We need an electric two-finger parallel gripper for small robot arms. Our dealers keep losing machine-tending jobs because people don't want to run air down a light arm. We'd sell about 400 a year through those dealers. They fit it, swap the jaw tips for the customer's own, and repair it with hand tools. I need to build it for under 900 euros, with nothing spent up front that 400 a year can't pay back.

It should open 140 mm, grip with 150 N (both jaws together) and carry a 3 kg part by friction. If one finger touches first, it has to survive the whole 150 N. Full stroke in about a second, unloaded, and back to the same gap within 0.1 mm when it comes from the same side. If power drops it must not drop the part, and someone must be able to free the part by hand. I also want a stop button on the gripper itself. Parts are dry when lifted, but machine oil gets everywhere. It's indoors, -10 to 50 °C, no coolant spray.

It bolts to an ISO 9409-1-50-4-M6 flange: four M6 on a 50 mm circle, 31.5 mm recess, 6 mm dowel. Dealers will ask for other flanges later, so keep that change small. The arm gives us 24 V at 2 A and half-duplex RS-485 on one M8 four-pin lead. Stay under 1.7 kg with the mount and 300 mm from the flange to the tips. Open, it can be 230 mm wide. Shut, it has to go through a 120 mm gap, plug included. Ahead of the mount, no thicker than 60 mm.

The designer's answer:

**What the brief comes down to**

Three loads size the gripper:
- Normal grip: 75 N on each jaw.
- One finger alone: 150 N on one tip. This sizes links, teeth and joints.
- Payload: 3 kg weighs 29 N. With dry rubber at a friction of 0.6, 150 N of total grip holds 90 N, three times the weight.

**1. Fingers that fold in**

Jaws on straight rails need rails that span the 140 mm stroke even when shut, which fails the 120 mm gap. I use two parallelogram fingers. Each has a driven inner link and a passive outer link, so the tips stay parallel.

The links are 75 mm between pins and swing from -9.7° to 50.1° off the gripper's axis. A 60 mm link on the same pivots would have to reach 73°. The two link lines would then be 9.3 mm apart, and links 9 mm wide with larger eyes would collide. At 75 mm the tightest place is full opening, where the outer link's eye clears the inner link by about 1 mm.

The price is that the tips move along an arc, 27 mm fore and aft over the stroke. The robot program has to allow for it.

**2. One motor, and a drive that can't be pushed back**

A motor for each finger doubles motor, driver and encoder. A servo with a gearbox would hold only with a brake. Both work against the 900 euros. One stepper with an encoder turns a Tr 6 x 1 lead screw. Its bronze nut pulls a double rack between two toothed sectors of 16 mm pitch radius.

A worm between two wheels would lock too. On plain spur wheels it touches at a point, though, and throated wheels need their own cutter. The rack meets its sectors along an 8 mm line.

- Torque at the links: 150 N x 75 mm = 11.25 N m, worst with the links straight ahead.
- Pull in the rack: 11.25 N m / 16 mm = 700 N.
- Ratio: 2π x 16 / 1 = 100.5.
- Motor torque, at a thread friction of 0.15 and 10% other losses (24.2% efficiency): 11.25 / (100.5 x 0.242) = 0.46 N m.
- The chosen NEMA 17 motor, 48 mm long, gives 0.59 N m, enough for 190 N of grip. In a well-greased thread, at a friction of 0.08, the current that grips with 150 N at 0.15 would give about 230 N. How the controller fits its current limit to the thread's real friction has to be worked out.
- Locking: the lead angle is 3.3°, which holds down to a thread friction of 0.056. Greased steel on bronze slides at about 0.08.

**3. Keeping 700 N out of the motor**

A double-row angular contact bearing, 10 x 19 x 7, takes the screw's thrust. Gripping pulls the screw forward, so the load goes through its collar and the bearing into a solid shoulder in the head. The threaded retainer takes only the reverse load.

The motor shaft has two flats, 3 mm across, that plug into a 3.24 mm slot in the screw. It passes torque and no thrust. The motor's pilot and the bearing seat are bored in the same piece, so the two shafts line up within the slot's play.

**4. Teeth, nut and links with one finger loaded**

- Teeth: module 1, 42CrMo4 at 30 HRC. The full 700 N on one sector gives about 790 MPa of contact pressure over the 8 mm line. Shared grip gives 560 MPa.
- Nut: at least 13 turns are engaged even at full opening, so 700 / (π x 5.5 x 0.5 x 13) = 6 MPa.
- Inner links: two 7075-T6 plates a finger, 9 x 6 mm. At the neck, 75 N x 67 mm / 81 mm³ = 62 MPa. With the load at the tip's end, the pull along the link brings that to about 90 MPa.
- Carrier: 7075-T6. With 150 N at the very end of the tip, its tang sees 150 N x 53.5 mm / 60 mm³ = 134 MPa at the first screw hole.

The plates run outside a 20 mm thick head, then step in 4.5 mm to an 11 mm wide carrier. A knee 4.5 mm outward leaves the work more room between the fingers.

**5. Tips that dealers change**

Each tip sits on the carrier's tang with two M3 screws from the back. Rubber pads 2 mm thick lie in pockets 1.5 mm deep. Half a millimetre grips, and the pocket walls take the shear. They are NBR because of the oil. Smooth pads would trap it, and at a friction under about 0.2 (29 N / 150 N) the part slides out. So grooves 1 mm wide cross the pads every 5 mm, 0.5 mm deep, level with the tip's face, and let the oil out at the sides. Each tip toes in by 0.2°, which the play in the pins gives back under load.

**6. Body and mount**

The motor lies in line with the screw, which keeps the body 50 mm thick. The frame is open on both faces and at the rear, so motor, leads and board are reachable under two covers and an end plate.

The mount is two pieces. A plain adapter disc carries the flange pattern, and a bracket with two cheeks holds the body. Another arm needs another disc, with screws and dowel to suit. The flange screws pass through the bracket, so both go on as one. The gripper then slides between the cheeks and is screwed from the sides.

**7. Stop, release and wiring**

The latching stop button cuts only the motor's supply. The controller stays alive and keeps its position, and the screw keeps the grip. To free a part, take the M4 plug out of the palm and turn the screw with a 2.5 mm hex key. One turn moves the gap 6 to 9 mm. With a 60 mm part held there is about 55 mm between palm and tips, enough for the key's short arm.

The supply socket and the button sit on opposite sides. Their leads have a spare loop beside the motor, so the end plate can be drawn off with the board. No wire crosses a moving joint. A gap pad leads the motor driver's heat into the end plate.

**Making it, at 400 a year**

- Housing, mount and tips: 6061-T6, milled or turned from stock, anodised. Casting tools would be spread over few pieces, and the bores would still need machining.
- Head and lid: hard anodised, because the rack slides in their grooves.
- Links and carriers: 7075-T6, milled.
- Screw, rack and sectors: 42CrMo4, turned or milled. Rack teeth are milled, sector teeth are hobbed, and journals are ground.
- Pins: stainless 420, turned, hardened and ground.
- Pads: cut from NBR sheet, with the grooves ground in by a thin wheel.
- Bought: motor, encoder, lead nut, bearings, bushes, button, connectors and screws.

**Putting it together**

1. Lay the rack in the head, wind in the screw with its bearing, and fit the retainer.
2. Slide in the sectors, timing dot to dot. Close the lid and fit the palm.
3. Screw the head to the frame from the motor room.
4. Slide in the motor with its encoder, turning the screw by key until the flats drop in. Screw it down through the head's notches.
5. Fit the release plug, button, socket, board with end plate, and covers.
6. Fit pivots, links and jaws, one face after the other.
7. Bolt adapter and bracket to the arm, then the gripper to the bracket.

For service, two screws free a tip. With the gripper off its bracket, four free the end plate and board.

**Check against the brief**

| Target | Verdict |
|---|---|
| 140 mm stroke | Met, 140 mm |
| 150 N grip | Within the motor's reach by calculation, 190 N at the worst link angle and friction; keeping to 150 N as the friction changes isn't shown until the current limit is worked out and tested |
| 150 N on one finger | At 150 N, links (90 MPa) and tang (134 MPa) stay under the yield of 7075-T6, about 500 MPa. Fatigue isn't shown: 790 MPa is about all that teeth at 30 HRC endure, so their life and that of the tang's notched holes must be worked out and tested, with harder teeth if theirs falls short |
| 3 kg by friction | Met by calculation for a dry part at rest, centred on the pads, factor 3; an oily part can slip. The pads have grooves to shed oil, but a test with oil on them must show a friction of 2 x 29 / 150 = 0.39 for a factor of 2, more on a moving arm |
| Full stroke in a second | 16.7 turns at 1,320 rpm take 0.76 s, plus ramps; to be tested |
| 0.1 mm repeat | Not shown: one full motor step is 0.05 mm of gap, but the backlash below moves a tip further; to be tested |
| Holds without power | The thread locks by calculation, needing a friction of 0.056 and having 0.08; to be tested under vibration, and for how far the grip sinks as the pads' rubber relaxes |
| Hand release, stop button | Stop button met; release missed where a part that reaches back to the palm blocks the key, until the pull pin below is in |
| Flange; other flanges | Met, four M6 on 50 mm, a 31.5 mm spigot and a 6 mm dowel; another flange takes another disc, screws and dowel |
| 24 V, 2 A, RS-485, M8 lead | Fitted, with a 2 A fuse; peak draw to be tested |
| -10 to 50 °C, oil | To be tested, mainly cold grease, driver heat and oil in the pivots |
| 1.7 kg | Estimated 1.52 kg with mount; to be weighed |
| 300 mm long | Met, 267.5 mm with links straight |
| 230 mm open, 120 mm shut | Met, 202 mm and 105 mm over plug and button |
| 60 mm thick | Met, 50 mm |
| Own tips, hand tools | Met for tips, board and motor; pressed bearings and bushes need a press, so the pieces that carry them are sold as spares with them fitted |
| 900 euros | Not costed; one motor, no brake and no casting tools serve it, but pieces and up-front fixtures have to be priced for 400 a year |

Weak spots:
- Backlash of 0.13 mm at the rack lets an unloaded tip move about 0.6 mm. For the 0.1 mm repeat this stays open: a spring that takes up the play has to be worked out.
- The pivots have no boots, so this gripper isn't for spray.
**Letting go of a hand, holding on to a part**

- The stop button stops the jaws but doesn't open them. A trapped hand needs the key. On one finger, the pin between carrier and outer link must become a locking pull pin that a free hand can draw, so that the jaw swings open. With the work at the tips' ends, that pin carries 75 N x 66.5 mm / 12.9 mm = 390 N. At a friction of 0.15 in plates and bushes it takes 2 x 0.15 x 390 = 117 N to draw. Both forces double if that finger alone bears the grip. A lock and a handle for that have to be worked out within the 60 mm thickness, and so has another tie for the link's two plates, which this pin's screws now hold together. Its pull under full grip and its play have to be tested.
- The encoder is incremental. After a power cut the jaws must open fully to find their place, so the part has to be taken out first. The controller must never home by itself when power returns, only on an operator's command.

The model that follows has neither the pull pin nor the spring against backlash. Both of these, the homing rule in the controller, the pads' test with oil and the sums and tests still open above hold up the gripper's release; the spares don't.

design.py (build123d, millimetres) builds the pieces and their assembly, and ends with product, the parts list, where each made piece names the folder of its shop programs. Part 1 of 2:

FILE: design.py
"""Electric two-finger gripper, 140 mm stroke: a stepper, a lead screw and a double rack swing two parallelogram fingers.

The gripper's frame: origin in the middle of the body's rear face, Z toward the tips, X the opening
direction (+X toward the supply plug), Y through the thickness (-Y is the face with the nameplate).
"""
import math
from typing import NamedTuple

from build123d import *


PITCH = {2: 0.4, 2.5: 0.45, 3: 0.5, 4: 0.7, 5: 0.8, 6: 1, 8: 0.75, 12: 1, 20: 0.75}  # fine threads from M8
LEAD_IN = 0.3
END_PLAY = 0.1  # at each face of a pivot
PLAY = 0.05  # at each face of a part that slides into place
SLIP = 0.03  # comes off a pin or spigot
SEAT_GRIP = 0.008  # k5 to m5 under a bearing's inner ring


class Hole(NamedTuple):
    d: float
    depth: float  # of the thread, the reamed length or the plain hole
    kind: str = "plain"  # plain, tap or ream
    drill: float = 0  # depth of the pilot; 0 goes through
    bore: tuple = ()  # counterbore: diameter, depth
    sink: float = 0  # countersink diameter
    point: int = 118

    @property
    def core(self):
        return {"plain": self.d, "tap": round(self.d - PITCH.get(self.d, 0), 2), "ream": round(self.d - 0.2, 1)}[self.kind]


def mirrored(points):
    """A half outline on +X, closed by its image."""
    return [*points, *[(-x, y) for x, y in reversed(points)]]


def four(x, y):
    return [(x, y), (-x, y), (-x, -y), (x, -y)]


def pair(*points):
    return [(s * x, y) for x, y in points for s in (1, -1)]


def polar(r, angle):
    return r * math.cos(math.radians(angle)), r * math.sin(math.radians(angle))


# ---- Linkage; angles are measured from Z, outward positive
STROKE = 140
INNER_PIVOT, OUTER_PIVOT = (24, 105.5), (38, 100)  # x, z
PIN_STEP = (OUTER_PIVOT[0] - INNER_PIVOT[0], OUTER_PIVOT[1] - INNER_PIVOT[1])
LINK = 75
TIP_INSET, PAD = 11, 0.5  # from a carrier's inner pin to the tip's face, and the rubber on it
GRIP_INSET = TIP_INSET + PAD
SQUEEZE = 0.1  # each jaw shuts so far past touching, for the pins' play and the rubber
SWING = 27
CLOSED = math.degrees(math.asin((GRIP_INSET - SQUEEZE - INNER_PIVOT[0]) / LINK))
OPEN = math.degrees(math.asin((GRIP_INSET - INNER_PIVOT[0] + STROKE / 2) / LINK))
MIDWAY = (OPEN + CLOSED) / 2
LINK_WIDE, LINK_THICK, BASE_EYE, TIP_EYE = 9, 6, 6.5, 5.5  # thickness
KNEE, KNEE_R = (32, 4.5), 12  # along, outward
JOGGLE_FROM, JOGGLE_TO, JOGGLE = 36, 50, 4.5  # the plates step in toward the carrier
PIN_D, BASE_SOCKET, TIP_SOCKET = 6, 3.5, 2.5
BUSH_D, BUSH_LONG, BUSH_FLANGE, WASHER = 8, 6, 10, 1
BASE_SCREW_HOLE = Hole(3.4, LINK_THICK, sink=6.8)
TIP_SCREW_HOLE = Hole(4.5, LINK_THICK, sink=9)

# ---- Body
BODY_X, WAIST_X, BODY_Y, BODY_END = 33, 38.5, 25, 70
FLARE_FROM, FLARE_TO, FLARE_R = 46, 52, 6.5  # the inside corner is round
FRAME_Y, ROOM_X, ROOM_R = 20, 25.5, 4.2
END_PLATE, MOTOR_FACE = 3, 63
MOTOR_WALL = BODY_END - MOTOR_FACE
COVER = BODY_Y - FRAME_Y
COVER_POCKET = (48, 60, 34, 1.6)  # wide, long, middle, deep
COVER_SCREWS, COVER_DOWELS = pair((28, 14.5), (28, 38)), pair((28, 31))  # x, z
DOWEL_D, DOWEL_LONG = 3, 10
COVER_DOWEL_D, COVER_DOWEL_IN = 2, 6.5  # slim, so that 1.5 of the frame's wall stands between it and the motor room
COVER_HOLE, COVER_DOWEL_HOLE = Hole(2.9, COVER, bore=(5.3, 3)), Hole(2.02, COVER, "ream", sink=3.6)
COVER_THREAD, FRAME_DOWEL_HOLE = Hole(2.5, 6.8, "tap", 8), Hole(COVER_DOWEL_D, 6.6, "ream", 7.5)  # H7, for a dowel in m6 that is pressed in with retaining compound
END_SCREWS = four(29.5, 16)
END_HOLE, END_THREAD = Hole(2.9, END_PLATE, sink=5.7), Hole(2.5, 7.8, "tap", 8.7)
PORT_Z, PORT_THREAD = 61, Hole(12, 10.5, "tap", 15, point=180)  # M12 x 1 for the button and the supply socket
CHEEK_SCREWS = pair((10, 7.5), (10, 26.5))  # y, z
CHEEK_THREAD = Hole(4, BODY_X - ROOM_X, "tap")
BODY_DOWELS = pair(((BODY_X + ROOM_X) / 2, 2))  # off the middle plane, so that the body seats in the bracket one way only
BODY_DOWEL, BODY_DOWEL_IN = (DOWEL_D, 14), 6  # they only locate; the cheek screws carry the load
BODY_DOWEL_TIGHT, BODY_DOWEL_PASS = Hole(2.98, BODY_DOWEL_IN + END_PLAY, "ream", 7), Hole(3.2, END_PLATE)

# ---- Motor: NEMA 17 face, four M3 on a 31 square, pilot 22
MOTOR_SQUARE, MOTOR_LONG, MOTOR_CORNER, MOTOR_PILOT, PILOT_HIGH, MOTOR_SHAFT = 42.3, 48, 4, 22, 2, 5
MOTOR_SCREWS = four(15.5, 15.5)
MOTOR_BACK = MOTOR_FACE - MOTOR_LONG
LEAD_OUT, ROTOR_D = MOTOR_BACK + 18, 25
MOTOR_HOLE, MOTOR_THREAD = Hole(3.4, MOTOR_WALL, bore=(6, 3)), Hole(3, 4.5)  # these screws carry only the motor
SHAFT_LONG, FLATS_AF, FLATS_LONG = 12.5, 3, 6  # two flats on the shaft's end plug into the lead screw
ENCODER_D, ENCODER_HIGH, ENCODER_EAR, ENCODER_SCREWS = 24, 8, 1.6, [(0, 15), (0, -15)]

# ---- Gear head: the front piece holds the whole screw bearing and the motor's pilot; the back piece is a lid on the gears
HEAD_X, HEAD_Y, HEAD_END, PALM_X, PALM = 45, 10, 126, 22, 4.5  # thickness
SLOPE_END = BODY_END + BODY_Y - HEAD_Y  # 45 degrees
SHOULDER_Z, CORNER_Z, SHOULDER_R = 88.5, 111.5, 4.5  # the inside corner is round
NOTCH_WIDE, NOTCH_FLOOR, NOTCH_END, NOTCH_R = 10, 12.4, 82.4, 3.1  # the driver's way to the motor screws
SPIGOT_D, SPIGOT_Z = 28, MOTOR_FACE + 0.2  # the spigot centres the head in the frame, and a dowel clocks it
SPIGOT_HOLE, NECK_DOWEL = Hole(SPIGOT_D, MOTOR_WALL, "ream"), [(30, 12)]
NECK_SCREWS = four(17.5, 8)  # from the motor room into the head
NECK_HOLE, NECK_RELIEF = Hole(4.5, MOTOR_WALL, bore=(7.5, 4.2)), 2.5  # the thread starts so far inside the head, so that 5.3 of each screw stretches
NECK_THREAD = Hole(4, 10.3, "tap", 11.5, bore=(NECK_HOLE.d, NECK_RELIEF))
LID_Z = SLOPE_END + PLAY
HEAD_SCREWS, HEAD_DOWELS = pair((31, 89.5), (39.5, 109.5)), pair((39.5, 91))  # from behind
HEAD_HOLE, HEAD_THREAD = Hole(3.4, HEAD_Y, bore=(6, 3.3)), Hole(3, 6.2, "tap", 7.5)
HEAD_DOWEL_TIGHT, HEAD_DOWEL_SLIP = Hole(2.98, 5.1, "ream", 6.5), Hole(3.02, 5.6, "ream", 7)
BUSH_HOLE = Hole(BUSH_D, HEAD_Y, "ream")
PALM_SCREWS, PALM_PILOT = four(12.5, 6.3), 1  # the pilot sits in the rack's guide and is its stop
PALM_HOLE, PALM_THREAD = Hole(2.9, PALM, sink=5.7), Hole(2.5, 6.3, "tap", 7.2)
RELEASE_THREAD = Hole(4, PALM + PALM_PILOT, "tap", sink=9)
NAMEPLATE, NAMEPLATE_Z = (35.5, 15, 4.5, 0.3), 97.3  # wide, high, corner, thick

# ---- Lead screw Tr 6 x 1, profile of ISO 2901: its lead angle of 3.3 degrees locks it at any friction over 0.056
SCREW_D, SCREW_LEAD, SCREW_CORE, SCREW_GROOVE, SCREW_FLANK = 6, 1, 4.7, 0.33, 15  # the groove's width at its root
SCREW_BEARING, BEARING_Z = (10, 19, 7), 73.5  # bore, outside, width; two rows take the thrust both ways
COLLAR_D, COLLAR_LONG, DRIVE_SLOT = 12.4, 3, (7.2, FLATS_AF + 0.24, 5.5)  # long, wide, deep; its play takes 0.12 of offset between motor shaft and screw
LOCK_D, LOCK_AF, LOCK_HIGH, LOCK_RELIEF = 8, 13, 4, (6.8, 5.6, 7.2)  # diameter, from, to; all along the screw from its collar
LOCK_END, THREAD_FROM, THREAD_TO, SCREW_END, NECK_D = 11.4, 14, 46.5, 48.5, 4.6
RELEASE_AF, RELEASE_DEEP = 2.5, 3.5  # a hex key turns the screw by hand
RELEASE_PILOT = Hole(2.55, RELEASE_DEEP + 1, drill=RELEASE_DEEP + 1.5, sink=3.2)
RING_ROOM, PILOT_END = 16.6, MOTOR_FACE + PILOT_HIGH + 0.5  # clear of the bearing's seals and of the lock nut
RETAINER_D, RETAINER_LONG, RETAINER_NOSE, RETAINER_AF, RETAINER_PILOT = 20, 7.5, (18.8, 3), 14, 14.5
RETAINER_THREAD = Hole(RETAINER_D, 5.7, "tap", 7.5, point=180)

# ---- Double rack and two spur sectors, module 1, in 42CrMo4 at 30 HRC
# At the rated grip a tooth bears 350 N: 560 MPa along its line of contact and 120 MPa at its root; 790 and 240 if one finger takes all
MODULE, TEETH, PRESSURE, BACKLASH = 1, 32, 20, 0.04  # backlash off each of the two
WHEEL_R, TOOTH_STEP, RACK_STEP = MODULE * TEETH / 2, 360 / TEETH, math.pi * MODULE
RACK_X, RACK_Y, RACK_HALF, RACK_GAPS = INNER_PIVOT[0] - WHEEL_R, 4.4, 9.5, 7  # pitch line, half width, half length
RACK_TRAVEL = WHEEL_R * math.radians(OPEN - CLOSED)
OFF_MIDDLE = SWING - MIDWAY
RACK_Z = INNER_PIVOT[1] + WHEEL_R * math.radians(OFF_MIDDLE)
RACK_END = HEAD_END - PALM_PILOT - INNER_PIVOT[1] - RACK_TRAVEL / 2  # its ribs run on to meet the palm at full opening
GUIDE_X, GUIDE_Y, GUIDE_PLAY, RIB_EDGE = 5, 7.1, 0.04, 0.5  # the grooves that guide the ribs
RIB_X, RIB_Y = GUIDE_X - GUIDE_PLAY, GUIDE_Y - END_PLAY
NUT_D, NUT_LONG, NUT_GRIP, NUT_FLANGE, NUT_AF = 9, 18.5, 0.03, (12.5, 1.5), 10  # the flange takes the grip's pull, and its flats the torque
NUT_BORE, NUT_ROOT, NUT_GROOVE = 5, 6.3, 0.29  # 0.05 of backlash on the screw
NUT_HOLE = Hole(NUT_D, 2 * RACK_HALF, "ream")
WHEEL_WIDE, WHEEL_HUB, WHEEL_FILLET, WHEEL_COLLAR, SECTOR_TEETH = 8, 6.5, 4.2, 10, 7
SECTOR = (-SECTOR_TEETH / 2 * TOOTH_STEP, SECTOR_TEETH / 2 * TOOTH_STEP)
MARK_D, WHEEL_MARK, RACK_MARKS = 1.2, [(13, 0)], pair((3, 0))  # timing dots: the middle tooth goes into the middle gap
WHEEL_BEARING, COLLAR_Y, LIP_D = (8, 16, 4), 4.75, 11.6
WHEEL_SEAT_Y = COLLAR_Y + WHEEL_BEARING[2] + PLAY
LOBES, LOBE_D, LOBE_R, VALLEY_R, LOBE_GAP = 6, 7.9, 0.85, 1.3, 0.03  # retaining compound fills the gap
LOBES_TURN = 90 + MIDWAY  # in the link; on the sector a lobe points at the middle tooth, so that it fits either side and either way up
POCKET_R, POCKET_Y, POCKET_ARC, POCKET_BACK, POCKET_CORNER = WHEEL_R + MODULE + 0.5, 4.5, 82, (8.6, 7.5), 3.2
CHANNEL_X = RACK_X + MODULE + 0.5
BASE_Y = HEAD_Y + WASHER + END_PLAY  # inner face of the link plates at the head
CARRIER_Y = HEAD_Y - JOGGLE
PIN_END_THREAD, CARRIER_PIN_THREAD = Hole(3, 6.5, "tap", 8), Hole(4, 7.8, "tap")

# ---- Carrier and tip; x outward and y along the finger
TIP_SEAT, TIP_LONG, TIP_THICK, TIP_WIDE = 7.5, 59, 12.5, 22  # width
TIP_TAPER, TIP_END_R, TIP_EDGE_R = 30.5, 1.5, 3
GROOVE_AT, GROOVE_R, GROOVE_DEEP = 46, 6, 2.2
TIP_BACK = TIP_THICK - TIP_INSET
GRIP_PAD, NOSE_PAD, PAD_WIDE, PAD_R = (1.5, 40), (51.5, 56.5), TIP_WIDE - 3, 1.5  # from and to, on either side of the groove
PAD_THICK, PAD_PLAY = 2, 0.1  # 50 Shore A, bonded into pockets whose walls take the payload
PAD_SEAT = PAD_THICK - PAD
PAD_GROOVE, PAD_GROOVE_STEP = 1, 5  # width; they reach down to the tip's face and let oil out at the sides
TOE_IN = 0.2  # degrees: under load the pins' play turns each tip back by as much, and the pads lie flat
CARRIER_STEP = polar(math.hypot(*PIN_STEP), math.degrees(math.atan2(PIN_STEP[1], PIN_STEP[0])) - TOE_IN)
CARRIER_NOSE, CARRIER_WAIST_R = (-10, 3), 8
TANG_THICK, TANG_LONG, TANG_SCREWS = 7.5, 21, (5.5, 15.5)
THREAD_LAND = 6  # the tip keeps its full thickness so wide under the screws, and the grip pad is forked round it
TANG_RELIEF = Hole(3.2, 2 * CARRIER_Y)  # clears the corner that the tip sits in
RELIEF_AT = (TIP_BACK - TANG_THICK - 1.1, TIP_SEAT + 1.1)
TANG_HOLE, TIP_THREAD = Hole(3.4, TANG_THICK, sink=6.8), Hole(3, TIP_THICK - TANG_THICK, "tap")
CARRIER_HOLE = Hole(BUSH_D, 2 * CARRIER_Y, "ream")

# ---- Wrist: ISO 9409-1-50-4-M6
FLANGE_PCD, FLANGE_SPIGOT, FLANGE_DOWEL = 50, 31.5, 6
FLANGE_SCREWS, FLANGE_PIN = [polar(FLANGE_PCD / 2, 45 + 90 * k) for k in range(4)], [(0, FLANGE_PCD / 2)]
ADAPTER_D, ADAPTER, ADAPTER_SPIGOT, ADAPTER_BORE = 60, 8.5, 4, 22
ADAPTER_HOLE, ADAPTER_DOWEL_HOLE = Hole(6.6, ADAPTER), Hole(6.02, ADAPTER, "ream")
BRACKET_D, BRACKET_DISC, CHEEK_END, CHEEK_Y, CHEEK_SEAT, BRACKET_EDGE = 81, 12, 39, 21.5, 36, 1.2  # width of the cheeks
CHEEK_X, BRACKET_LEAD_IN = BODY_X + PLAY, 0.8
BRACKET_SCREWS = four(21.8, 6.3)
BRACKET_HOLE, ADAPTER_THREAD = Hole(5.5, BRACKET_DISC, bore=(9.5, 8)), Hole(5, ADAPTER, "tap")
HEAD_ROOM = Hole(11, BRACKET_DISC)  # the flange screws pass through it, so bracket and adapter go on and off the arm as one
BRACKET_DOWEL_HOLE, BODY_DOWEL_SLIP = Hole(5.98, 7.6, "ream", 8.4), Hole(3.02, BRACKET_DISC, "ream")
CHEEK_HOLE = Hole(4.5, BRACKET_D / 2 - CHEEK_X, bore=(8.5, BRACKET_D / 2 - CHEEK_SEAT))

# ---- Control board, on the end plate behind the encoder
BOARD, BOARD_R, BOARD_THICK, BOARD_Z, BOSS_D = (50, 39), 2, 1, 3.5, 5.5
BOARD_SCREWS = four(21.7, 16.3)
BOARD_HOLE, BOARD_THREAD = 2.2, Hole(2, BOARD_Z, "tap")
BOARD_TOP = BOARD_Z + BOARD_THICK
SOCKETS = {"supply": (22.1, 6), "encoder": (22.1, -7), "motor": (-22.1, -6), "button": (-22.1, 7)}
PH4, PH2, SH8, EH4 = (12, 5, 6.6, 8.6), (8, 5, 6.6, 8.6), (10, 2.9, 4.3, 6), (12.5, 3.8, 6, 8.1)  # JST: long, wide, high, high when mated
LEG_ROOM = (4.4, 11, 1.7)  # under the motor header's clipped legs: wide, long, deep
DRIVER_AT, GAP_PAD = (-11.5, -6), (15, 20)  # the pad leads the motor driver's heat into the end plate

TILT, HEIGHT = 44, 201.3
HOME = Pos(0, 0, HEIGHT) * Rot(0, 90 + TILT, 0)


# ================================================================ features
def turned(profile):
    """The solid of a profile [(r, z), ...] about Z."""
    return Solid.revolve(Face(Wire.make_polygon([(r, 0, z) for r, z in profile])), 360, Axis.Z)


def holes(hole, frame, points):
    """Sinks a hole at each point, against the frame's normal."""
    r, core = hole.d / 2, hole.core / 2
    if hole.bore:
        mouth = [(hole.bore[0] / 2, 0), (hole.bore[0] / 2, -hole.bore[1]), (r, -hole.bore[1])]
    else:
        wide = hole.sink / 2 or r + LEAD_IN * (hole.kind != "plain")
        mouth = [(wide, 0), (r, r - wide)] if wide > r else [(r, 0)]
    cone = core / math.tan(math.radians(hole.point / 2))
    foot = [(core, -hole.depth), (core, -hole.drill), (0, -hole.drill - cone)] if hole.drill else [(0, -hole.depth)]
    tool = turned([(0, 0), *mouth, (r, -hole.depth), *foot])
    with Locations([frame.location * Pos(*p) for p in points]):
        add(tool, mode=Mode.SUBTRACT)


def dots(frame, points):
    """Sinks a timing dot at each point."""
    with Locations([frame.location * Pos(*p) for p in points]):
        add(turned([(0, 0), (MARK_D / 2, 0), (0, -MARK_D / 2)]), mode=Mode.SUBTRACT)


def lead_thread(root, crest, wide, start, end):
    """Cuts a trapezoidal groove, so wide at its root, turn by turn; on +X its first turn lies at start."""
    deep = (crest - root) / 2 + math.copysign(0.1, crest - root)
    r, mouth = root / 2, wide / 2 + abs(deep) * math.tan(math.radians(SCREW_FLANK))
    section = Face(Wire.make_polygon([(r, 0, -wide / 2), (r + deep, 0, -mouth), (r + deep, 0, mouth), (r, 0, wide / 2)]))
    groove = Solid.sweep(section, Wire([Edge.make_helix(SCREW_LEAD, SCREW_LEAD, r)]), is_frenet=True)
    for k in range(math.ceil((end - start) / SCREW_LEAD)):
        with Locations((0, 0, start + k * SCREW_LEAD)):
            add(groove, mode=Mode.SUBTRACT, clean=False)


def face_at(y):
    """The front (y < 0) or back face at y; its points are (x, z), and the back's are seen from behind."""
    return Plane((0, y, 0), x_dir=(-math.copysign(1, y), 0, 0), z_dir=(0, y, 0))


def side_at(x):
    """The side face at x; its points are (y, z)."""
    return Plane((x, 0, 0), x_dir=(0, math.copysign(1, x), 0), z_dir=(x, 0, 0))


def under(z):
    """The face at z that looks toward the wrist."""
    return Plane((0, 0, z), x_dir=(-1, 0, 0), z_dir=(0, 0, -1))


def near(sketch, *points):
    return [min(sketch.vertices(), key=lambda v: math.dist((v.X, v.Y), p)) for p in points]


def tangent_point(point, centre, r, side):
    """Where a line from the point touches the circle."""
    way = math.degrees(math.atan2(point[1] - centre[1], point[0] - centre[0]))
    x, y = polar(r, way + side * math.degrees(math.acos(r / math.dist(point, centre))))
    return centre[0] + x, centre[1] + y


# ================================================================ outlines
def body_outline(start):
    with BuildSketch() as s:
        Polygon(*mirrored([(BODY_X, start), (BODY_X, FLARE_FROM), (WAIST_X, FLARE_TO), (WAIST_X, BODY_END)]), align=None)
        fillet(near(s, *pair((BODY_X, FLARE_FROM))), FLARE_R)
    return s.sketch


def motor_room(corner=ROOM_R):
    with BuildSketch() as s:
        with Locations((0, MOTOR_FACE)):
            RectangleRounded(2 * ROOM_X, MOTOR_FACE + corner, corner, align=(Align.CENTER, Align.MAX))
    return s.sketch


def cover_pocket():
    with BuildSketch() as s:
        with Locations((0, COVER_POCKET[2])):
            RectangleRounded(*COVER_POCKET[:2], ROOM_R)
    return s.sketch


def head_outline(corner=SHOULDER_R, start=BODY_END):
    with BuildSketch() as s:
        Polygon(*mirrored([(WAIST_X, SPIGOT_Z), (WAIST_X, SLOPE_END), (HEAD_X, SHOULDER_Z), (HEAD_X, CORNER_Z), (PALM_X, HEAD_END)]), align=None)
        fillet(near(s, *pair((WAIST_X, SLOPE_END))), corner)
        with Locations((0, start)):
            Rectangle(3 * HEAD_X, HEAD_END, align=(Align.CENTER, Align.MIN), mode=Mode.INTERSECT)
    return s.sketch


def rack_way(half):
    """A slot from the bearing's wall out through the palm end."""
    with BuildSketch() as s:
        with Locations((0, SLOPE_END)):
            RectangleRounded(2 * half, HEAD_END - SLOPE_END + 2 * POCKET_CORNER, POCKET_CORNER, align=(Align.CENTER, Align.MIN))
    return s.sketch


def wheel_pockets():
    (x, z), (dx, dz), (back, high) = INNER_PIVOT, polar(POCKET_R, POCKET_ARC), POCKET_BACK
    with BuildSketch() as s:
        with BuildLine():
            ThreePointArc((x - dx, z + dz), (x - POCKET_R, z), (x - dx, z - dz))
            Polyline((x - dx, z - dz), (x + back, z - high), (x + back, z + high), (x - dx, z + dz))
        make_face()
        fillet(s.vertices(), POCKET_CORNER)
        mirror(about=Plane.YZ)
    return s.sketch


def notches():
    with BuildSketch() as s:
        with Locations(pair((MOTOR_SCREWS[0][0], NOTCH_END))):
            RectangleRounded(NOTCH_WIDE, NOTCH_END - BODY_END + NOTCH_R + 0.5, NOTCH_R, align=(Align.CENTER, Align.MAX))
    return s.sketch


def leg_room():
    with BuildSketch() as s:
        with Locations(SOCKETS["motor"]):
            RectangleRounded(*LEG_ROOM[:2], 1.6)
    return s.sketch


def palm_pilot():
    with BuildSketch() as s:
        Rectangle(2 * (GUIDE_X - PLAY), 2 * (GUIDE_Y - PLAY))
    return s.sketch


def link_outline():
    knee = (KNEE[0], -KNEE[1])
    with BuildSketch() as s:
        with BuildLine():
            FilletPolyline((0, 0), knee, (LINK, 0), radius=KNEE_R)
            offset(amount=LINK_WIDE / 2)
        make_face()
        Circle(BASE_EYE)
        with Locations((LINK, 0)):
            Circle(TIP_EYE)
        necks = [v for v in s.vertices() if BASE_EYE / 2 < v.X < BASE_EYE or LINK - TIP_EYE < v.X < LINK - 1]
        fillet([v for v in necks if abs(v.Y) > 2], LINK_WIDE / 2)
    return s.sketch


def lobes(gap=0.0):
    """The six-lobed socket of a driven link plate, or less the gap the end of a sector's shaft."""
    step, lobe = 360 / LOBES, LOBE_D / 2 - LOBE_R
    along, aside = polar(lobe, step / 2)
    valley = along + math.sqrt((LOBE_R + VALLEY_R) ** 2 - aside ** 2)
    share = (LOBE_R - gap) / (LOBE_R + VALLEY_R)
    flank = lambda a, side: Vector(polar(lobe, a)) * (1 - share) + Vector(polar(valley, a + side * step / 2)) * share
    with BuildSketch() as s:
        with BuildLine():
            for a in [k * step for k in range(LOBES)]:
                ThreePointArc(flank(a, -1), polar(LOBE_D / 2 - gap, a), flank(a, 1))
                ThreePointArc(flank(a, 1), polar(valley - VALLEY_R - gap, a + step / 2), flank(a + step, -1))
        make_face()
    return s.sketch


def carrier_outline():
    heel, toe = (TIP_BACK, TIP_SEAT), CARRIER_NOSE
    along, spread = math.degrees(math.atan2(CARRIER_STEP[1], CARRIER_STEP[0])), math.degrees(math.acos(math.hypot(*CARRIER_STEP) / 2 / (TIP_EYE + CARRIER_WAIST_R)))
    down, back = polar(TIP_EYE, along - spread), polar(TIP_EYE, along + 180 + spread)
    inner, outer = tangent_point(toe, (0, 0), TIP_EYE, 1), tangent_point(heel, CARRIER_STEP, TIP_EYE, -1)
    outer_low = (CARRIER_STEP[0] + back[0], CARRIER_STEP[1] + back[1])
    tang_x, tang_end = TIP_BACK - TANG_THICK, TIP_SEAT + TANG_LONG
    with BuildSketch() as s:
        with BuildLine():
            Polyline(outer, heel, (TIP_BACK, tang_end), (tang_x, tang_end), (tang_x, TIP_SEAT), (toe[0], TIP_SEAT), toe, inner)
            RadiusArc(inner, down, -TIP_EYE)
            RadiusArc(down, outer_low, CARRIER_WAIST_R)
            ThreePointArc(outer_low, (CARRIER_STEP[0] + TIP_EYE, CARRIER_STEP[1]), outer)
        make_face()
        fillet(near(s, heel), TIP_EDGE_R + 0.2)
    return s.sketch


def tip_slot():
    """The tang's slot seen from the tip's back: along the finger from the tip's foot, and across."""
    with BuildSketch() as s:
        RectangleRounded(2 * (TANG_LONG + END_PLAY), 2 * (CARRIER_Y + END_PLAY), TIP_EDGE_R)
    return s.sketch


def tip_outline():
    end = (TIP_END_R, TIP_LONG - TIP_END_R)
    back = tangent_point((TIP_THICK, TIP_TAPER), end, TIP_END_R, 1)
    with BuildSketch() as s:
        with BuildLine():
            Polyline((0, end[1]), (0, 0), (TIP_THICK, 0), (TIP_THICK, TIP_TAPER), back)
            ThreePointArc(back, (end[0], TIP_LONG), (0, end[1]))
        make_face()
        with Locations((GROOVE_DEEP - GROOVE_R, GROOVE_AT)):
            Circle(GROOVE_R, mode=Mode.SUBTRACT)
    return s.sketch


def pad_outline(span, play=0.0):
    with BuildSketch() as s:
        RectangleRounded(span[1] - span[0] + 2 * play, PAD_WIDE + 2 * play, PAD_R + play)
        if span[0] < TANG_SCREWS[-1]:
            foot, fork = -sum(span) / 2, THREAD_LAND + 2 * (PAD_PLAY - play)
            with Locations((foot, 0)):
                SlotCenterToCenter(2 * TANG_SCREWS[-1], fork, mode=Mode.SUBTRACT)
            fillet(near(s, *[(foot + span[0] - play, side * fork / 2) for side in (1, -1)]), PAD_R + play)
    return s.sketch


def on_tip(span):
    """The floor of a pad's pocket in the tip; its normal points at the work."""
    return Plane((PAD_SEAT, sum(span) / 2, 0), x_dir=(0, 1, 0), z_dir=(-1, 0, 0))


def sector_outline(reach=WHEEL_R + MODULE):
    with BuildSketch() as s:
        with BuildLine():
            Polyline(polar(reach, SECTOR[0]), (0, 0), polar(reach, SECTOR[1]))
            ThreePointArc(polar(reach, SECTOR[0]), (reach, 0), polar(reach, SECTOR[1]))
        make_face()
        Circle(WHEEL_HUB)
        fillet(near(s, *[polar(WHEEL_HUB, a) for a in SECTOR]), WHEEL_FILLET)
    return s.sketch


def tooth_gap():
    """The gap between two involute teeth, its middle on X; inside the base circle its flanks are radial."""
    base, root, tip = WHEEL_R * math.cos(math.radians(PRESSURE)), WHEEL_R - 1.25 * MODULE, WHEEL_R + 1.1 * MODULE
    involute = lambda r: math.degrees(math.tan(math.acos(base / r)) - math.acos(base / r))
    half = lambda r: TOOTH_STEP / 4 + math.degrees(BACKLASH / 2 / WHEEL_R) + involute(r) - involute(WHEEL_R)
    radii = [base + (tip - base) * (k / 5) ** 2 for k in range(6)]
    a, b = ([polar(r, s * half(r)) for r in radii] for s in (1, -1))
    with BuildSketch() as s:
        with BuildLine():
            Spline(*a), Spline(*b), Line(a[-1], b[-1])
            Polyline(a[0], polar(root, half(base)), polar(root, -half(base)), b[0])
        make_face()
    return s.sketch


def rack_gaps():
    """The gaps of both racks, across and along; one lies in the middle."""
    half = lambda x: RACK_STEP / 4 + BACKLASH / 2 + (x - RACK_X) * math.tan(math.radians(PRESSURE))
    root, tip = RACK_X - 1.25 * MODULE, RACK_X + 1.1 * MODULE
    with BuildSketch() as s:
        with GridLocations(0, RACK_STEP, 1, RACK_GAPS):
            Polygon((root, -half(root)), (tip, -half(tip)), (tip, half(tip)), (root, half(root)), align=None)
        mirror(about=Plane.YZ)
    return s.sketch


def nameplate_outline():
    with BuildSketch() as s:
        Rectangle(*NAMEPLATE[:2])
        chamfer(s.vertices(), NAMEPLATE[2])
    return s.sketch


# ================================================================ wrist
def adapter_profile():
    spigot, bore, rim, c = (FLANGE_SPIGOT - SLIP) / 2, ADAPTER_BORE / 2, ADAPTER_D / 2, 0.5
    end, face = ADAPTER / 2 + ADAPTER_SPIGOT, ADAPTER / 2
    return [(bore, end - c), (bore + c, end), (spigot - c, end), (spigot, end - c), (spigot, face), (rim - c, face), (rim, face - c)]


def make_wrist_adapter():
    half = adapter_profile()
    with BuildPart() as p:
        add(turned(half + [(r, -z) for r, z in reversed(half)]))
        holes(ADAPTER_HOLE, Plane.XY.offset(ADAPTER / 2), FLANGE_SCREWS)
        holes(ADAPTER_THREAD, Plane.XY.offset(ADAPTER / 2), BRACKET_SCREWS)
        holes(ADAPTER_DOWEL_HOLE, Plane.XY.offset(ADAPTER / 2), FLANGE_PIN)
    return p.part


def make_wrist_bracket():
    r, bore, c = BRACKET_D / 2, FLANGE_SPIGOT / 2, BRACKET_EDGE
    with BuildPart() as p:
        add(turned([(bore, CHEEK_END), (bore, BRACKET_LEAD_IN - BRACKET_DISC), (bore + BRACKET_LEAD_IN, -BRACKET_DISC), (r - c, -BRACKET_DISC), (r, c - BRACKET_DISC), (r, CHEEK_END - c), (r - c, CHEEK_END)]))
        with BuildSketch():
            Rectangle(2 * BRACKET_D, 2 * BRACKET_D)
            Rectangle(2 * BRACKET_D, 2 * CHEEK_Y, mode=Mode.SUBTRACT)
            Rectangle(2 * CHEEK_X, BRACKET_D)
        extrude(amount=CHEEK_END, mode=Mode.SUBTRACT)
        mouth = p.edges().filter_by(Axis.Y).group_by(Axis.Z)[-1]
        chamfer(mouth, BRACKET_LEAD_IN)
        holes(BRACKET_HOLE, Plane.XY, BRACKET_SCREWS)
        holes(HEAD_ROOM, Plane.XY, FLANGE_SCREWS)
        holes(BRACKET_DOWEL_HOLE, under(-BRACKET_DISC), FLANGE_PIN)
        holes(BODY_DOWEL_SLIP, Plane.XY, BODY_DOWELS)
        for s in (1, -1):
            holes(CHEEK_HOLE, side_at(s * r), CHEEK_SCREWS)
    return p.part


# ================================================================ body
def make_frame():
    with BuildPart() as p:
        extrude(Plane.XZ * body_outline(END_PLATE), FRAME_Y, both=True)
        extrude(Plane.XZ * motor_room(), FRAME_Y, both=True, mode=Mode.SUBTRACT)
        holes(SPIGOT_HOLE, Plane.XY.offset(BODY_END), [(0, 0)])
        holes(HEAD_DOWEL_TIGHT, Plane.XY.offset(BODY_END), NECK_DOWEL)
        holes(MOTOR_HOLE, Plane.XY.offset(BODY_END), MOTOR_SCREWS)
        holes(NECK_HOLE, under(MOTOR_FACE), NECK_SCREWS)
        holes(BODY_DOWEL_TIGHT, under(END_PLATE), BODY_DOWELS)
        holes(END_THREAD, under(END_PLATE), END_SCREWS)
        for s in (1, -1):
            holes(COVER_THREAD, face_at(s * FRAME_Y), COVER_SCREWS)
            holes(FRAME_DOWEL_HOLE, face_at(s * FRAME_Y), COVER_DOWELS)
            holes(CHEEK_THREAD, side_at(s * BODY_X), CHEEK_SCREWS)
            holes(PORT_THREAD, side_at(s * WAIST_X), [(0, PORT_Z)])
    return p.part


def make_face_cover():
    with BuildPart() as p:
        extrude(body_outline(0), COVER, dir=(0, 0, 1))
        extrude(cover_pocket(), COVER_POCKET[3], mode=Mode.SUBTRACT)
        holes(COVER_HOLE, Plane.XY.offset(COVER), COVER_SCREWS)
        holes(COVER_DOWEL_HOLE, Plane.XY.offset(COVER), COVER_DOWELS)
        holes(COVER_DOWEL_HOLE._replace(sink=0), under(0), COVER_DOWELS)
    return p.part


def make_end_plate():
    with BuildPart() as p:
        with BuildSketch():
            Rectangle(2 * BODY_X, 2 * FRAME_Y)
        extrude(amount=END_PLATE)
        with BuildSketch():
            with Locations(BOARD_SCREWS):
                Circle(BOSS_D / 2)
        extrude(amount=BOARD_Z)
        holes(BOARD_THREAD, Plane.XY.offset(BOARD_Z), BOARD_SCREWS)
        holes(END_HOLE, under(0), END_SCREWS)
        holes(BODY_DOWEL_PASS, under(0), BODY_DOWELS)
        extrude(Plane.XY.offset(END_PLATE) * leg_room(), -LEG_ROOM[2], mode=Mode.SUBTRACT)
    return p.part


def make_control_board():
    with BuildPart() as p:
        with BuildSketch():
            RectangleRounded(*BOARD, BOARD_R)
            with Locations(BOARD_SCREWS):
                Circle(BOARD_HOLE / 2, mode=Mode.SUBTRACT)
        extrude(amount=BOARD_THICK)
    return p.part


# ================================================================ gear head
def gear_room(side):
    """Hollows the head on that side of y = 0 for rack, sectors and pivots, and gives its split face."""
    split_face = Plane((0, 0, 0), x_dir=(side, 0, 0), z_dir=(0, -side, 0))
    seat = WHEEL_BEARING[1] / 2
    for outline, deep in ((wheel_pockets(), POCKET_Y), (rack_way(CHANNEL_X), POCKET_Y), (rack_way(GUIDE_X), GUIDE_Y)):
        extrude(Plane.XZ * outline, deep, dir=(0, side, 0), mode=Mode.SUBTRACT)
    with Locations([split_face.location * Pos(*at) for at in pair(INNER_PIVOT)]):
        add(turned([(0, -POCKET_Y), (seat + LEAD_IN, -POCKET_Y), (seat, -POCKET_Y - LEAD_IN), (seat, -WHEEL_SEAT_Y),
                    (LIP_D / 2, -WHEEL_SEAT_Y), (LIP_D / 2, -HEAD_Y), (0, -HEAD_Y)]), mode=Mode.SUBTRACT)
    holes(BUSH_HOLE, face_at(side * HEAD_Y), pair(OUTER_PIVOT))
    holes(PALM_THREAD, Plane.XY.offset(HEAD_END), [(x, y) for x, y in PALM_SCREWS if y * side > 0])
    return split_face


def make_head_front():
    spigot, pilot, seat, shoulder = (SPIGOT_D - SLIP) / 2, (MOTOR_PILOT + SLIP) / 2, SCREW_BEARING[1] / 2, BEARING_Z + SCREW_BEARING[2]
    with BuildPart() as p:
        extrude(Plane.XZ * head_outline(), BODY_Y, both=True)
        with BuildSketch(Plane.YZ):
            Polygon((-BODY_Y, BODY_END), (BODY_Y, BODY_END), (HEAD_Y, SLOPE_END), (0, SLOPE_END), (0, HEAD_END), (-HEAD_Y, HEAD_END), (-HEAD_Y, SLOPE_END), align=None)
        extrude(amount=HEAD_X, both=True, mode=Mode.INTERSECT)
        add(turned([(0, SPIGOT_Z), (spigot - LEAD_IN, SPIGOT_Z), (spigot, SPIGOT_Z + LEAD_IN), (spigot, BODY_END), (0, BODY_END)]))
        add(turned([(0, SPIGOT_Z), (pilot + LEAD_IN, SPIGOT_Z), (pilot, SPIGOT_Z + LEAD_IN), (pilot, PILOT_END), (seat, PILOT_END), (seat, shoulder),
                    (RING_ROOM / 2, shoulder), (RING_ROOM / 2, SLOPE_END), (0, SLOPE_END)]), mode=Mode.SUBTRACT)
        holes(RETAINER_THREAD, under(PILOT_END), [(0, 0)])
        for s in (1, -1):
            extrude(face_at(s * NOTCH_FLOOR) * notches(), BODY_Y, dir=(0, s, 0), mode=Mode.SUBTRACT)
        holes(NECK_THREAD, under(BODY_END), NECK_SCREWS)
        holes(HEAD_DOWEL_SLIP, under(BODY_END), [(-x, y) for x, y in NECK_DOWEL])
        split_face = gear_room(-1)
        holes(HEAD_THREAD, split_face, HEAD_SCREWS)
        holes(HEAD_DOWEL_TIGHT, split_face, HEAD_DOWELS)
    return p.part


def make_head_back():
    with BuildPart() as p:
        extrude(Plane.XZ * head_outline(start=LID_Z), HEAD_Y, dir=(0, 1, 0))
        split_face = gear_room(1)
        holes(HEAD_HOLE, face_at(HEAD_Y), HEAD_SCREWS)
        holes(HEAD_DOWEL_SLIP, split_face, HEAD_DOWELS)
    return p.part


def make_palm():
    with BuildPart() as p:
        with BuildSketch():
            Rectangle(2 * PALM_X, 2 * HEAD_Y)
        extrude(amount=PALM)
        extrude(palm_pilot(), -PALM_PILOT)
        chamfer(p.edges().group_by(Axis.Z)[0], LEAD_IN)
        holes(PALM_HOLE, Plane.XY.offset(PALM), PALM_SCREWS)
        holes(RELEASE_THREAD, Plane.XY.offset(PALM), [(0, 0)])
    return p.part


def make_nameplate():
    with BuildPart() as p:
        extrude(nameplate_outline(), NAMEPLATE[3])
    return p.part


# ================================================================ gearing
SHAFT_END, LOBES_FROM = BASE_Y + BASE_SOCKET, BASE_Y - 0.2


def screw_profile(stock=0.0):
    """From the collar to the nose; z = 0 bears on the bearing."""
    collar, journal, lock, tip, neck, c = COLLAR_D / 2, (SCREW_BEARING[0] + SEAT_GRIP) / 2 + stock, LOCK_D / 2, SCREW_D / 2, NECK_D / 2, LEAD_IN
    relief, start, end = LOCK_RELIEF[0] / 2, *LOCK_RELIEF[1:]
    return [(collar - c, -COLLAR_LONG), (collar, c - COLLAR_LONG), (collar, 0), (journal, 0), (journal, start - c), (journal - c, start),
            (relief, start), (relief, end), (lock, end), (lock, LOCK_END - (lock - relief)), (relief, LOCK_END), (neck, LOCK_END), (neck, THREAD_FROM),
            (tip, THREAD_FROM), (tip, THREAD_TO - (tip - neck)), (neck, THREAD_TO), (neck, SCREW_END - c), (neck - c, SCREW_END)]


def drive_slot():
    with BuildSketch() as s:
        SlotOverall(*DRIVE_SLOT[:2])
    return s.sketch


def make_lead_screw():
    with BuildPart() as p:
        add(turned([(0, -COLLAR_LONG), *screw_profile(), (0, SCREW_END)]).rotate(Axis.Z, 90))
        extrude(Plane.XY.offset(-COLLAR_LONG) * drive_slot(), DRIVE_SLOT[2], mode=Mode.SUBTRACT)
        chamfer(p.faces().sort_by(Axis.Z)[0].inner_wires()[0].edges(), LEAD_IN)
        with BuildSketch(Plane.XY.offset(SCREW_END)):
            RegularPolygon(RELEASE_AF / 2, 6, major_radius=False)
        extrude(amount=-RELEASE_DEEP, mode=Mode.SUBTRACT)
        holes(RELEASE_PILOT, Plane.XY.offset(SCREW_END), [(0, 0)])
        lead_thread(SCREW_CORE, SCREW_D, SCREW_GROOVE, THREAD_FROM - SCREW_LEAD, THREAD_TO)
    return p.part


def retainer_profile():
    """Its outside from the nose, at z = 0, back."""
    nose, long, r, c = RETAINER_NOSE[0] / 2, RETAINER_NOSE[1], RETAINER_D / 2, 0.2
    return [(nose - c, 0), (nose, -c), (nose, -long), (r, nose - r - long), (r, r - nose - RETAINER_LONG), (nose, -RETAINER_LONG)]


def make_bearing_retainer():
    pilot, room, long = RETAINER_PILOT / 2, RING_ROOM / 2, RETAINER_NOSE[1]
    with BuildPart() as p:
        add(turned([*retainer_profile(), (pilot, -RETAINER_LONG), (pilot, -long), (room, -long), (room, 0)]))
        with BuildSketch():
            RegularPolygon(RETAINER_AF / 2, 6, major_radius=False)
        extrude(amount=-RETAINER_LONG, mode=Mode.SUBTRACT)
    return p.part


def make_rack():
    """Its origin is the middle of its teeth, on the screw's axis."""
    with BuildPart() as p:
        with BuildSketch(Plane.XY.offset(-RACK_HALF)):
            Rectangle(2 * RIB_X, 2 * RIB_Y)
        extrude(amount=RACK_HALF + RACK_END)
        chamfer(p.faces().filter_by(Axis.Y).edges(), RIB_EDGE)
        Box(2 * (RACK_X + MODULE), 2 * RACK_Y, 2 * RACK_HALF)
        extrude(Plane.XZ * rack_gaps(), RIB_Y, both=True, mode=Mode.SUBTRACT)
        with BuildSketch(Plane.XY.offset(RACK_HALF)):  # the nut's flats lie between the ribs' ends
            Rectangle(2 * RACK_X, NUT_AF + PLAY)
        extrude(amount=RACK_END, mode=Mode.SUBTRACT)
        holes(NUT_HOLE, Plane.XY.offset(RACK_HALF), [(0, 0)])
        for s in (1, -1):
            dots(face_at(s * RIB_Y), RACK_MARKS)
    return p.part


def sector_profile(stock=0.0):
    """The upper half of the turned blank."""
    collar, journal, half = WHEEL_COLLAR / 2, (WHEEL_BEARING[0] + SEAT_GRIP) / 2 + stock, WHEEL_WIDE / 2
    return [(journal - LEAD_IN, SHAFT_END), (journal, SHAFT_END - LEAD_IN), (journal, COLLAR_Y), (collar, COLLAR_Y), (collar, half)]


def make_wheel_sector():
    """Teeth, journals and lobes are one piece, alike on both faces."""
    half, gaps = sector_profile(), SECTOR_TEETH + 1
    with BuildPart() as p:
        extrude(sector_outline(), WHEEL_WIDE / 2, both=True)
        with PolarLocations(0, gaps, SECTOR[0], gaps * TOOTH_STEP):
            add(extrude(tooth_gap(), WHEEL_WIDE, both=True, mode=Mode.PRIVATE), mode=Mode.SUBTRACT)
        add(turned([(0, SHAFT_END), *half, *[(r, -z) for r, z in reversed(half)], (0, -SHAFT_END)]))
        for z in (LOBES_FROM, -SHAFT_END):
            with BuildSketch(Plane.XY.offset(z)):
                Circle(WHEEL_COLLAR)
                add(lobes(LOBE_GAP), mode=Mode.SUBTRACT)
            extrude(amount=SHAFT_END - LOBES_FROM, mode=Mode.SUBTRACT)
        for s in (1, -1):
            holes(PIN_END_THREAD, Plane((0, 0, s * SHAFT_END), z_dir=(0, 0, s)), [(0, 0)])
            dots(Plane((0, 0, s * WHEEL_WIDE / 2), x_dir=(1, 0, 0), z_dir=(0, 0, s)), WHEEL_MARK)
    return p.part


# ================================================================ fingers
CARRIER_PIN_END = BASE_Y - JOGGLE + TIP_SOCKET


def pin(end, thread):
    r = (PIN_D - SLIP) / 2
    with BuildPart() as p:
        Cylinder(r, 2 * end)
        chamfer(p.edges().filter_by(GeomType.CIRCLE), LEAD_IN)
        for frame in (Plane.XY.offset(end), under(-end)):
            holes(thread, frame, [(0, 0)])
        if not thread.drill:
            Cylinder(thread.core / 2, 2 * end, mode=Mode.SUBTRACT)
    return p.part


def make_pivot_pin():
    return pin(SHAFT_END, PIN_END_THREAD)


def make_carrier_pin():
    return pin(CARRIER_PIN_END, CARRIER_PIN_THREAD)


def link_plate(driven):
    """X runs from the base pivot to the carrier pin; z = 0 is the face toward the head."""
    middle, left, right = (JOGGLE_FROM + JOGGLE_TO) / 2, -2 * BASE_EYE, LINK + 2 * TIP_EYE
    socket = lambda depth: Hole(PIN_D, depth, sink=PIN_D + 2 * LEAD_IN)
    with BuildPart() as p:
        with BuildSketch(Plane.XZ):
            with BuildLine():
                for z in (0, LINK_THICK):
                    Line((left, z), (JOGGLE_FROM, z))
                    TangentArc((JOGGLE_FROM, z), (middle, z - JOGGLE / 2), tangent=(1, 0))
                    TangentArc((JOGGLE_TO, z - JOGGLE), (middle, z - JOGGLE / 2), tangent=(-1, 0))
                    Line((JOGGLE_TO, z - JOGGLE), (right, z - JOGGLE))
                Line((left, 0), (left, LINK_THICK))
                Line((right, -JOGGLE), (right, LINK_THICK - JOGGLE))
            make_face()
        extrude(amount=2 * LINK_WIDE, both=True)
        extrude(link_outline(), 2 * LINK_THICK, both=True, mode=Mode.INTERSECT)
        if driven:
            extrude(Rot(0, 0, LOBES_TURN) * lobes(), BASE_SOCKET, dir=(0, 0, 1), mode=Mode.SUBTRACT)
        else:
            holes(socket(BASE_SOCKET), under(0), [(0, 0)])
        holes(socket(TIP_SOCKET), under(-JOGGLE), [(-LINK, 0)])
        holes(BASE_SCREW_HOLE, Plane.XY.offset(LINK_THICK), [(0, 0)])
        holes(TIP_SCREW_HOLE, Plane.XY.offset(LINK_THICK - JOGGLE), [(LINK, 0)])
    return p.part


def make_inner_link_right():
    return link_plate(driven=True)


def make_outer_link_right():
    return link_plate(driven=False)


def make_inner_link_left():
    with BuildPart() as p:
        mirror(link_plate(driven=True), Plane.XZ)
    return p.part


def make_outer_link_left():
    with BuildPart() as p:
        mirror(link_plate(driven=False), Plane.XZ)
    return p.part


def make_carrier():
    """Its origin is the inner pin."""
    with BuildPart() as p:
        extrude(carrier_outline(), CARRIER_Y, both=True)
        fillet(p.edges().filter_by(Axis.X).group_by(Axis.Y)[-1], TIP_EDGE_R)
        holes(TANG_RELIEF, Plane.XY.offset(CARRIER_Y), [RELIEF_AT])
        holes(CARRIER_HOLE, Plane.XY.offset(CARRIER_Y), [(0, 0), CARRIER_STEP])
        holes(CARRIER_HOLE, under(-CARRIER_Y), [(0, 0), (-CARRIER_STEP[0], CARRIER_STEP[1])])
        holes(TANG_HOLE, side_at(TIP_BACK), [(TIP_SEAT + y, 0) for y in TANG_SCREWS])
    return p.part


def make_tip():
    """Its origin is the foot of the grip face."""
    with BuildPart() as p:
        with BuildSketch(Plane.XZ) as section:
            Rectangle(TIP_THICK, TIP_WIDE, align=(Align.MIN, Align.CENTER))
            fillet(section.vertices().group_by(Axis.X)[-1], TIP_EDGE_R)
        extrude(amount=-TIP_LONG)
        extrude(tip_outline(), TIP_WIDE, both=True, mode=Mode.INTERSECT)
        extrude(side_at(TIP_THICK) * tip_slot(), -TANG_THICK, mode=Mode.SUBTRACT)
        holes(TIP_THREAD, side_at(TIP_THICK - TANG_THICK), [(y, 0) for y in TANG_SCREWS])
        for span in (GRIP_PAD, NOSE_PAD):
            extrude(on_tip(span) * pad_outline(span, PAD_PLAY), PAD_THICK, mode=Mode.SUBTRACT)
    return p.part


def grooved_pad(span):
    """z = 0 is the face bonded to the tip."""
    with BuildPart() as p:
        extrude(pad_outline(span), PAD_THICK)
        with BuildSketch(Plane.XY.offset(PAD_THICK)):
            with GridLocations(PAD_GROOVE_STEP, 0, int((span[1] - span[0]) / PAD_GROOVE_STEP), 1):
                Rectangle(PAD_GROOVE, 2 * PAD_WIDE)
        extrude(amount=-PAD, mode=Mode.SUBTRACT)
    return p.part


def make_grip_pad():
    return grooved_pad(GRIP_PAD)


def make_nose_pad():
    return grooved_pad(NOSE_PAD)


# ================================================================ bought parts
HEADS = {"cap": {2: (3.8, 2, 1.5), 2.5: (4.5, 2.5, 2), 3: (5.5, 3, 2.5), 4: (7, 4, 3), 5: (8.5, 5, 4), 6: (10, 6, 5)},  # head diameter, height, key
         "countersunk": {2.5: (5.6, 1.55, 1.5), 3: (6.72, 1.86, 2), 4: (8.96, 2.48, 2.5)},
         "button": {4: (7.6, 2.2, 2.5)}}
BASE = (Align.CENTER, Align.CENTER, Align.MIN)


def screw(kind, d, length):
    wide, high, key = HEADS[kind][d]
    r, rim = d / 2, wide / 2
    head = {"cap": [(r, 0), (rim, 0), (rim, 0.9 * high), (rim - 0.1 * high, high), (0, high)],
            "countersunk": [(r, -high), (rim, 0), (0, 0)],
            "button": [(r, 0), (rim, 0), (rim, 0.15 * high), (0.88 * rim, 0.45 * high), (0.68 * rim, 0.78 * high), (0.42 * rim, high), (0, high)]}[kind]
    with BuildPart() as p:
        add(turned([(0, -length), (0.78 * r, -length), (r, 0.22 * r - length), *head]))
        with BuildSketch(Plane.XY.offset(head[-1][1])):
            RegularPolygon(key / 2, 6, major_radius=False)
        extrude(amount=-0.55 * high, mode=Mode.SUBTRACT)
    return p.part


def dowel(d, length):
    with BuildPart() as p:
        Cylinder(d / 2, length, align=BASE)
        chamfer(p.edges().filter_by(GeomType.CIRCLE), d / 10)
    return p.part


def ring(bore, outside, width):
    with BuildPart() as p:
        Cylinder(outside / 2, width, align=BASE)
        Cylinder(bore / 2, width, align=BASE, mode=Mode.SUBTRACT)
    return p.part


def bearing_rings(bore, outside, width):
    """The inner ring with its raceway, and the outer ring with balls and cage as one"""
    race, r, c, middle = (2 * bore + outside) / 6, outside / 2, 0.2, width / 2
    track = lambda gap: [(race + gap, middle - 1), (race - 0.5 + gap, middle - 0.4), (race - 0.5 + gap, middle + 0.4), (race + gap, middle + 1)]
    inner = turned([(bore / 2, c), (bore / 2 + c, 0), (race, 0), *track(0), (race, width), (bore / 2 + c, width), (bore / 2, width - c)])
    outer = turned([(race + 0.02, c), *track(0.02), (race + 0.02, width - c), (r - 1.2, width - c), (r - 1.2, width), (r - c, width),
                    (r, width - c), (r, c), (r - c, 0), (r - 1.2, 0), (r - 1.2, c)])
    return inner, outer


def make_bush():
    r, deep = BUSH_D / 2, WASHER - BUSH_LONG
    return turned([(PIN_D / 2, WASHER), (BUSH_FLANGE / 2, WASHER), (BUSH_FLANGE / 2, 0), (r, 0), (r, deep + LEAD_IN), (r - LEAD_IN, deep), (PIN_D / 2, deep)])

def make_lock_nut():
    flat, bore, c = LOCK_AF / 2, LOCK_D / 2, 0.2 * LOCK_HIGH
    corner = flat / math.cos(math.radians(30)) + 0.01
    with BuildPart() as p:
        add(turned([(bore, 0), (flat, 0), (corner, c), (corner, LOCK_HIGH - c), (flat, LOCK_HIGH), (bore, LOCK_HIGH)]))
        with BuildSketch():
            RegularPolygon(flat, 6, major_radius=False)
        extrude(amount=LOCK_HIGH, mode=Mode.INTERSECT)
    return p.part


def make_lead_nut():
    """z = 0 is the face of its flange that bears on the rack."""
    bore, r, rim, high, c = NUT_BORE / 2, (NUT_D + NUT_GRIP) / 2, NUT_FLANGE[0] / 2, NUT_FLANGE[1], 0.8
    crest = (BEARING_Z + THREAD_FROM + SCREW_LEAD / 2 - RACK_Z - RACK_HALF + NUT_LONG) % SCREW_LEAD  # its groove lies on the screw's crest
    with BuildPart() as p:
        add(turned([(bore, high - c), (bore + c, high), (rim, high), (rim, 0), (r, 0), (r, LEAD_IN - NUT_LONG), (r - LEAD_IN, -NUT_LONG),
                    (bore + c, -NUT_LONG), (bore, c - NUT_LONG)]).rotate(Axis.Z, 90))
        Box(2 * NUT_FLANGE[0], NUT_AF, 3 * NUT_LONG, mode=Mode.INTERSECT)
        lead_thread(NUT_ROOT, NUT_BORE, NUT_GROOVE, crest - NUT_LONG - 2 * SCREW_LEAD, high + SCREW_LEAD)
    return p.part


def make_gap_pad():
    """As squeezed between board and end plate."""
    with BuildPart() as p:
        Box(*GAP_PAD, BOARD_Z - END_PLATE, align=BASE)
    return p.part


def make_motor():
    """z = 0 is its mounting face."""
    cap = 9
    with BuildPart() as p:
        for z, long, corner in ((0, cap, MOTOR_CORNER), (-cap, MOTOR_LONG - 2 * cap, 1.5 * MOTOR_CORNER), (cap - MOTOR_LONG, cap, MOTOR_CORNER)):
            with BuildSketch(Plane.XY.offset(z)) as s:
                Rectangle(MOTOR_SQUARE, MOTOR_SQUARE)
                chamfer(s.vertices(), corner)
            extrude(amount=-long)
        Cylinder(MOTOR_PILOT / 2, PILOT_HIGH, align=BASE)
        with Locations((-MOTOR_SQUARE / 2, 0, LEAD_OUT - MOTOR_FACE)):
            Box(7, 8, 6, align=(Align.CENTER, Align.CENTER, Align.MAX))
        Cylinder(MOTOR_SHAFT / 2 + PLAY, 3 * MOTOR_LONG, mode=Mode.SUBTRACT)
        with Locations((0, 0, -cap)):
            Cylinder(ROTOR_D / 2 + 0.2, MOTOR_LONG - 2 * cap, align=(Align.CENTER, Align.CENTER, Align.MAX), mode=Mode.SUBTRACT)
        holes(MOTOR_THREAD, Plane.XY, MOTOR_SCREWS)
        holes(Hole(2, 4.5), under(-MOTOR_LONG), ENCODER_SCREWS)
    return p.part


def make_motor_rotor():
    r, end, tail = MOTOR_SHAFT / 2, SHAFT_LONG, 1.5 - MOTOR_LONG - ENCODER_HIGH
    with BuildPart() as p:
        add(turned([(0, end), (r - LEAD_IN, end), (r, end - LEAD_IN), (r, -9.1), (ROTOR_D / 2, -9.1), (ROTOR_D / 2, 9.1 - MOTOR_LONG), (r, 9.1 - MOTOR_LONG), (r, tail), (0, tail)]))
        with BuildSketch(Plane.YZ):
            flat, c = FLATS_AF / 2, 0.5
            Polygon((flat, end - FLATS_LONG), (MOTOR_SHAFT, end - FLATS_LONG), (MOTOR_SHAFT, end), (flat - c, end), (flat, end - c), align=None)
            mirror(about=Plane.YZ)
        extrude(amount=MOTOR_SHAFT, both=True, mode=Mode.SUBTRACT)
    return p.part


def make_encoder():
    """z = 0 lies on the motor, and it stands toward +Z."""
    with BuildPart() as p:
        Cylinder(ENCODER_D / 2, ENCODER_HIGH, align=BASE)
        with BuildSketch():
            SlotCenterToCenter(2 * ENCODER_SCREWS[0][1], 6, rotation=90)
        extrude(amount=ENCODER_EAR)
        holes(Hole(2.2, ENCODER_EAR), Plane.XY.offset(ENCODER_EAR), ENCODER_SCREWS)
        add(turned([(0, 0), (3, 0), (3, 1), (10, 1), (10, ENCODER_HIGH - 1), (0, ENCODER_HIGH - 1)]), mode=Mode.SUBTRACT)
    return p.part


def make_encoder_disc():
    r = MOTOR_SHAFT / 2
    return turned([(r, 1.1), (4.5, 1.1), (4.5, 3), (9.9, 3), (9.9, 3.6), (4.5, 3.6), (4.5, ENCODER_HIGH - 1.5), (r, ENCODER_HIGH - 1.5)])


# Panel parts: z = 0 is the side wall, +Z points out of it
PORT_IN, BUTTON_NUT, BUTTON_TOP, BUTTON_TRAVEL, SOCKET_FLANGE = 9, 6.5, 11.5, 1.5, 2.5


def make_button():
    r = PORT_THREAD.d / 2
    with BuildPart() as p:
        add(turned([(0, -PORT_IN - 1.5), (4.5, -PORT_IN - 1.5), (4.5, -PORT_IN), (r, -PORT_IN), (r, BUTTON_NUT), (7.8, BUTTON_NUT), (7.5, BUTTON_TOP - 2), (6.5, BUTTON_TOP),
                    (5, BUTTON_TOP), (5, BUTTON_TOP - 1), (5.6, BUTTON_TOP - 1), (5.6, BUTTON_TOP - 2 - BUTTON_TRAVEL), (0, BUTTON_TOP - 2 - BUTTON_TRAVEL)]))
    return p.part


def make_button_cap():
    with BuildPart() as p:
        add(turned([(0, -2), (5.55, -2), (5.55, -1), (4.95, -1), (4.95, 2.3), (0, 2.3)]))
        fillet(p.edges().group_by(Axis.Z)[-1], 1.2)
    return p.part


def make_button_nut():
    # Its knurl is not drawn
    r = PORT_THREAD.d / 2
    return turned([(r, 0), (8.3, 0), (8.7, 0.5), (8.7, BUTTON_NUT - 1.5), (8, BUTTON_NUT), (r, BUTTON_NUT)])


def make_supply_socket():
    r = PORT_THREAD.d / 2
    with BuildPart() as p:
        add(turned([(0, -PORT_IN - 1.5), (4.8, -PORT_IN - 1.5), (4.8, -PORT_IN), (r, -PORT_IN), (r, 0), (4, 0), (4, 9), (0, 9)]))
        with BuildSketch():
            RegularPolygon(7, 6, major_radius=False)
        extrude(amount=SOCKET_FLANGE)
    return p.part
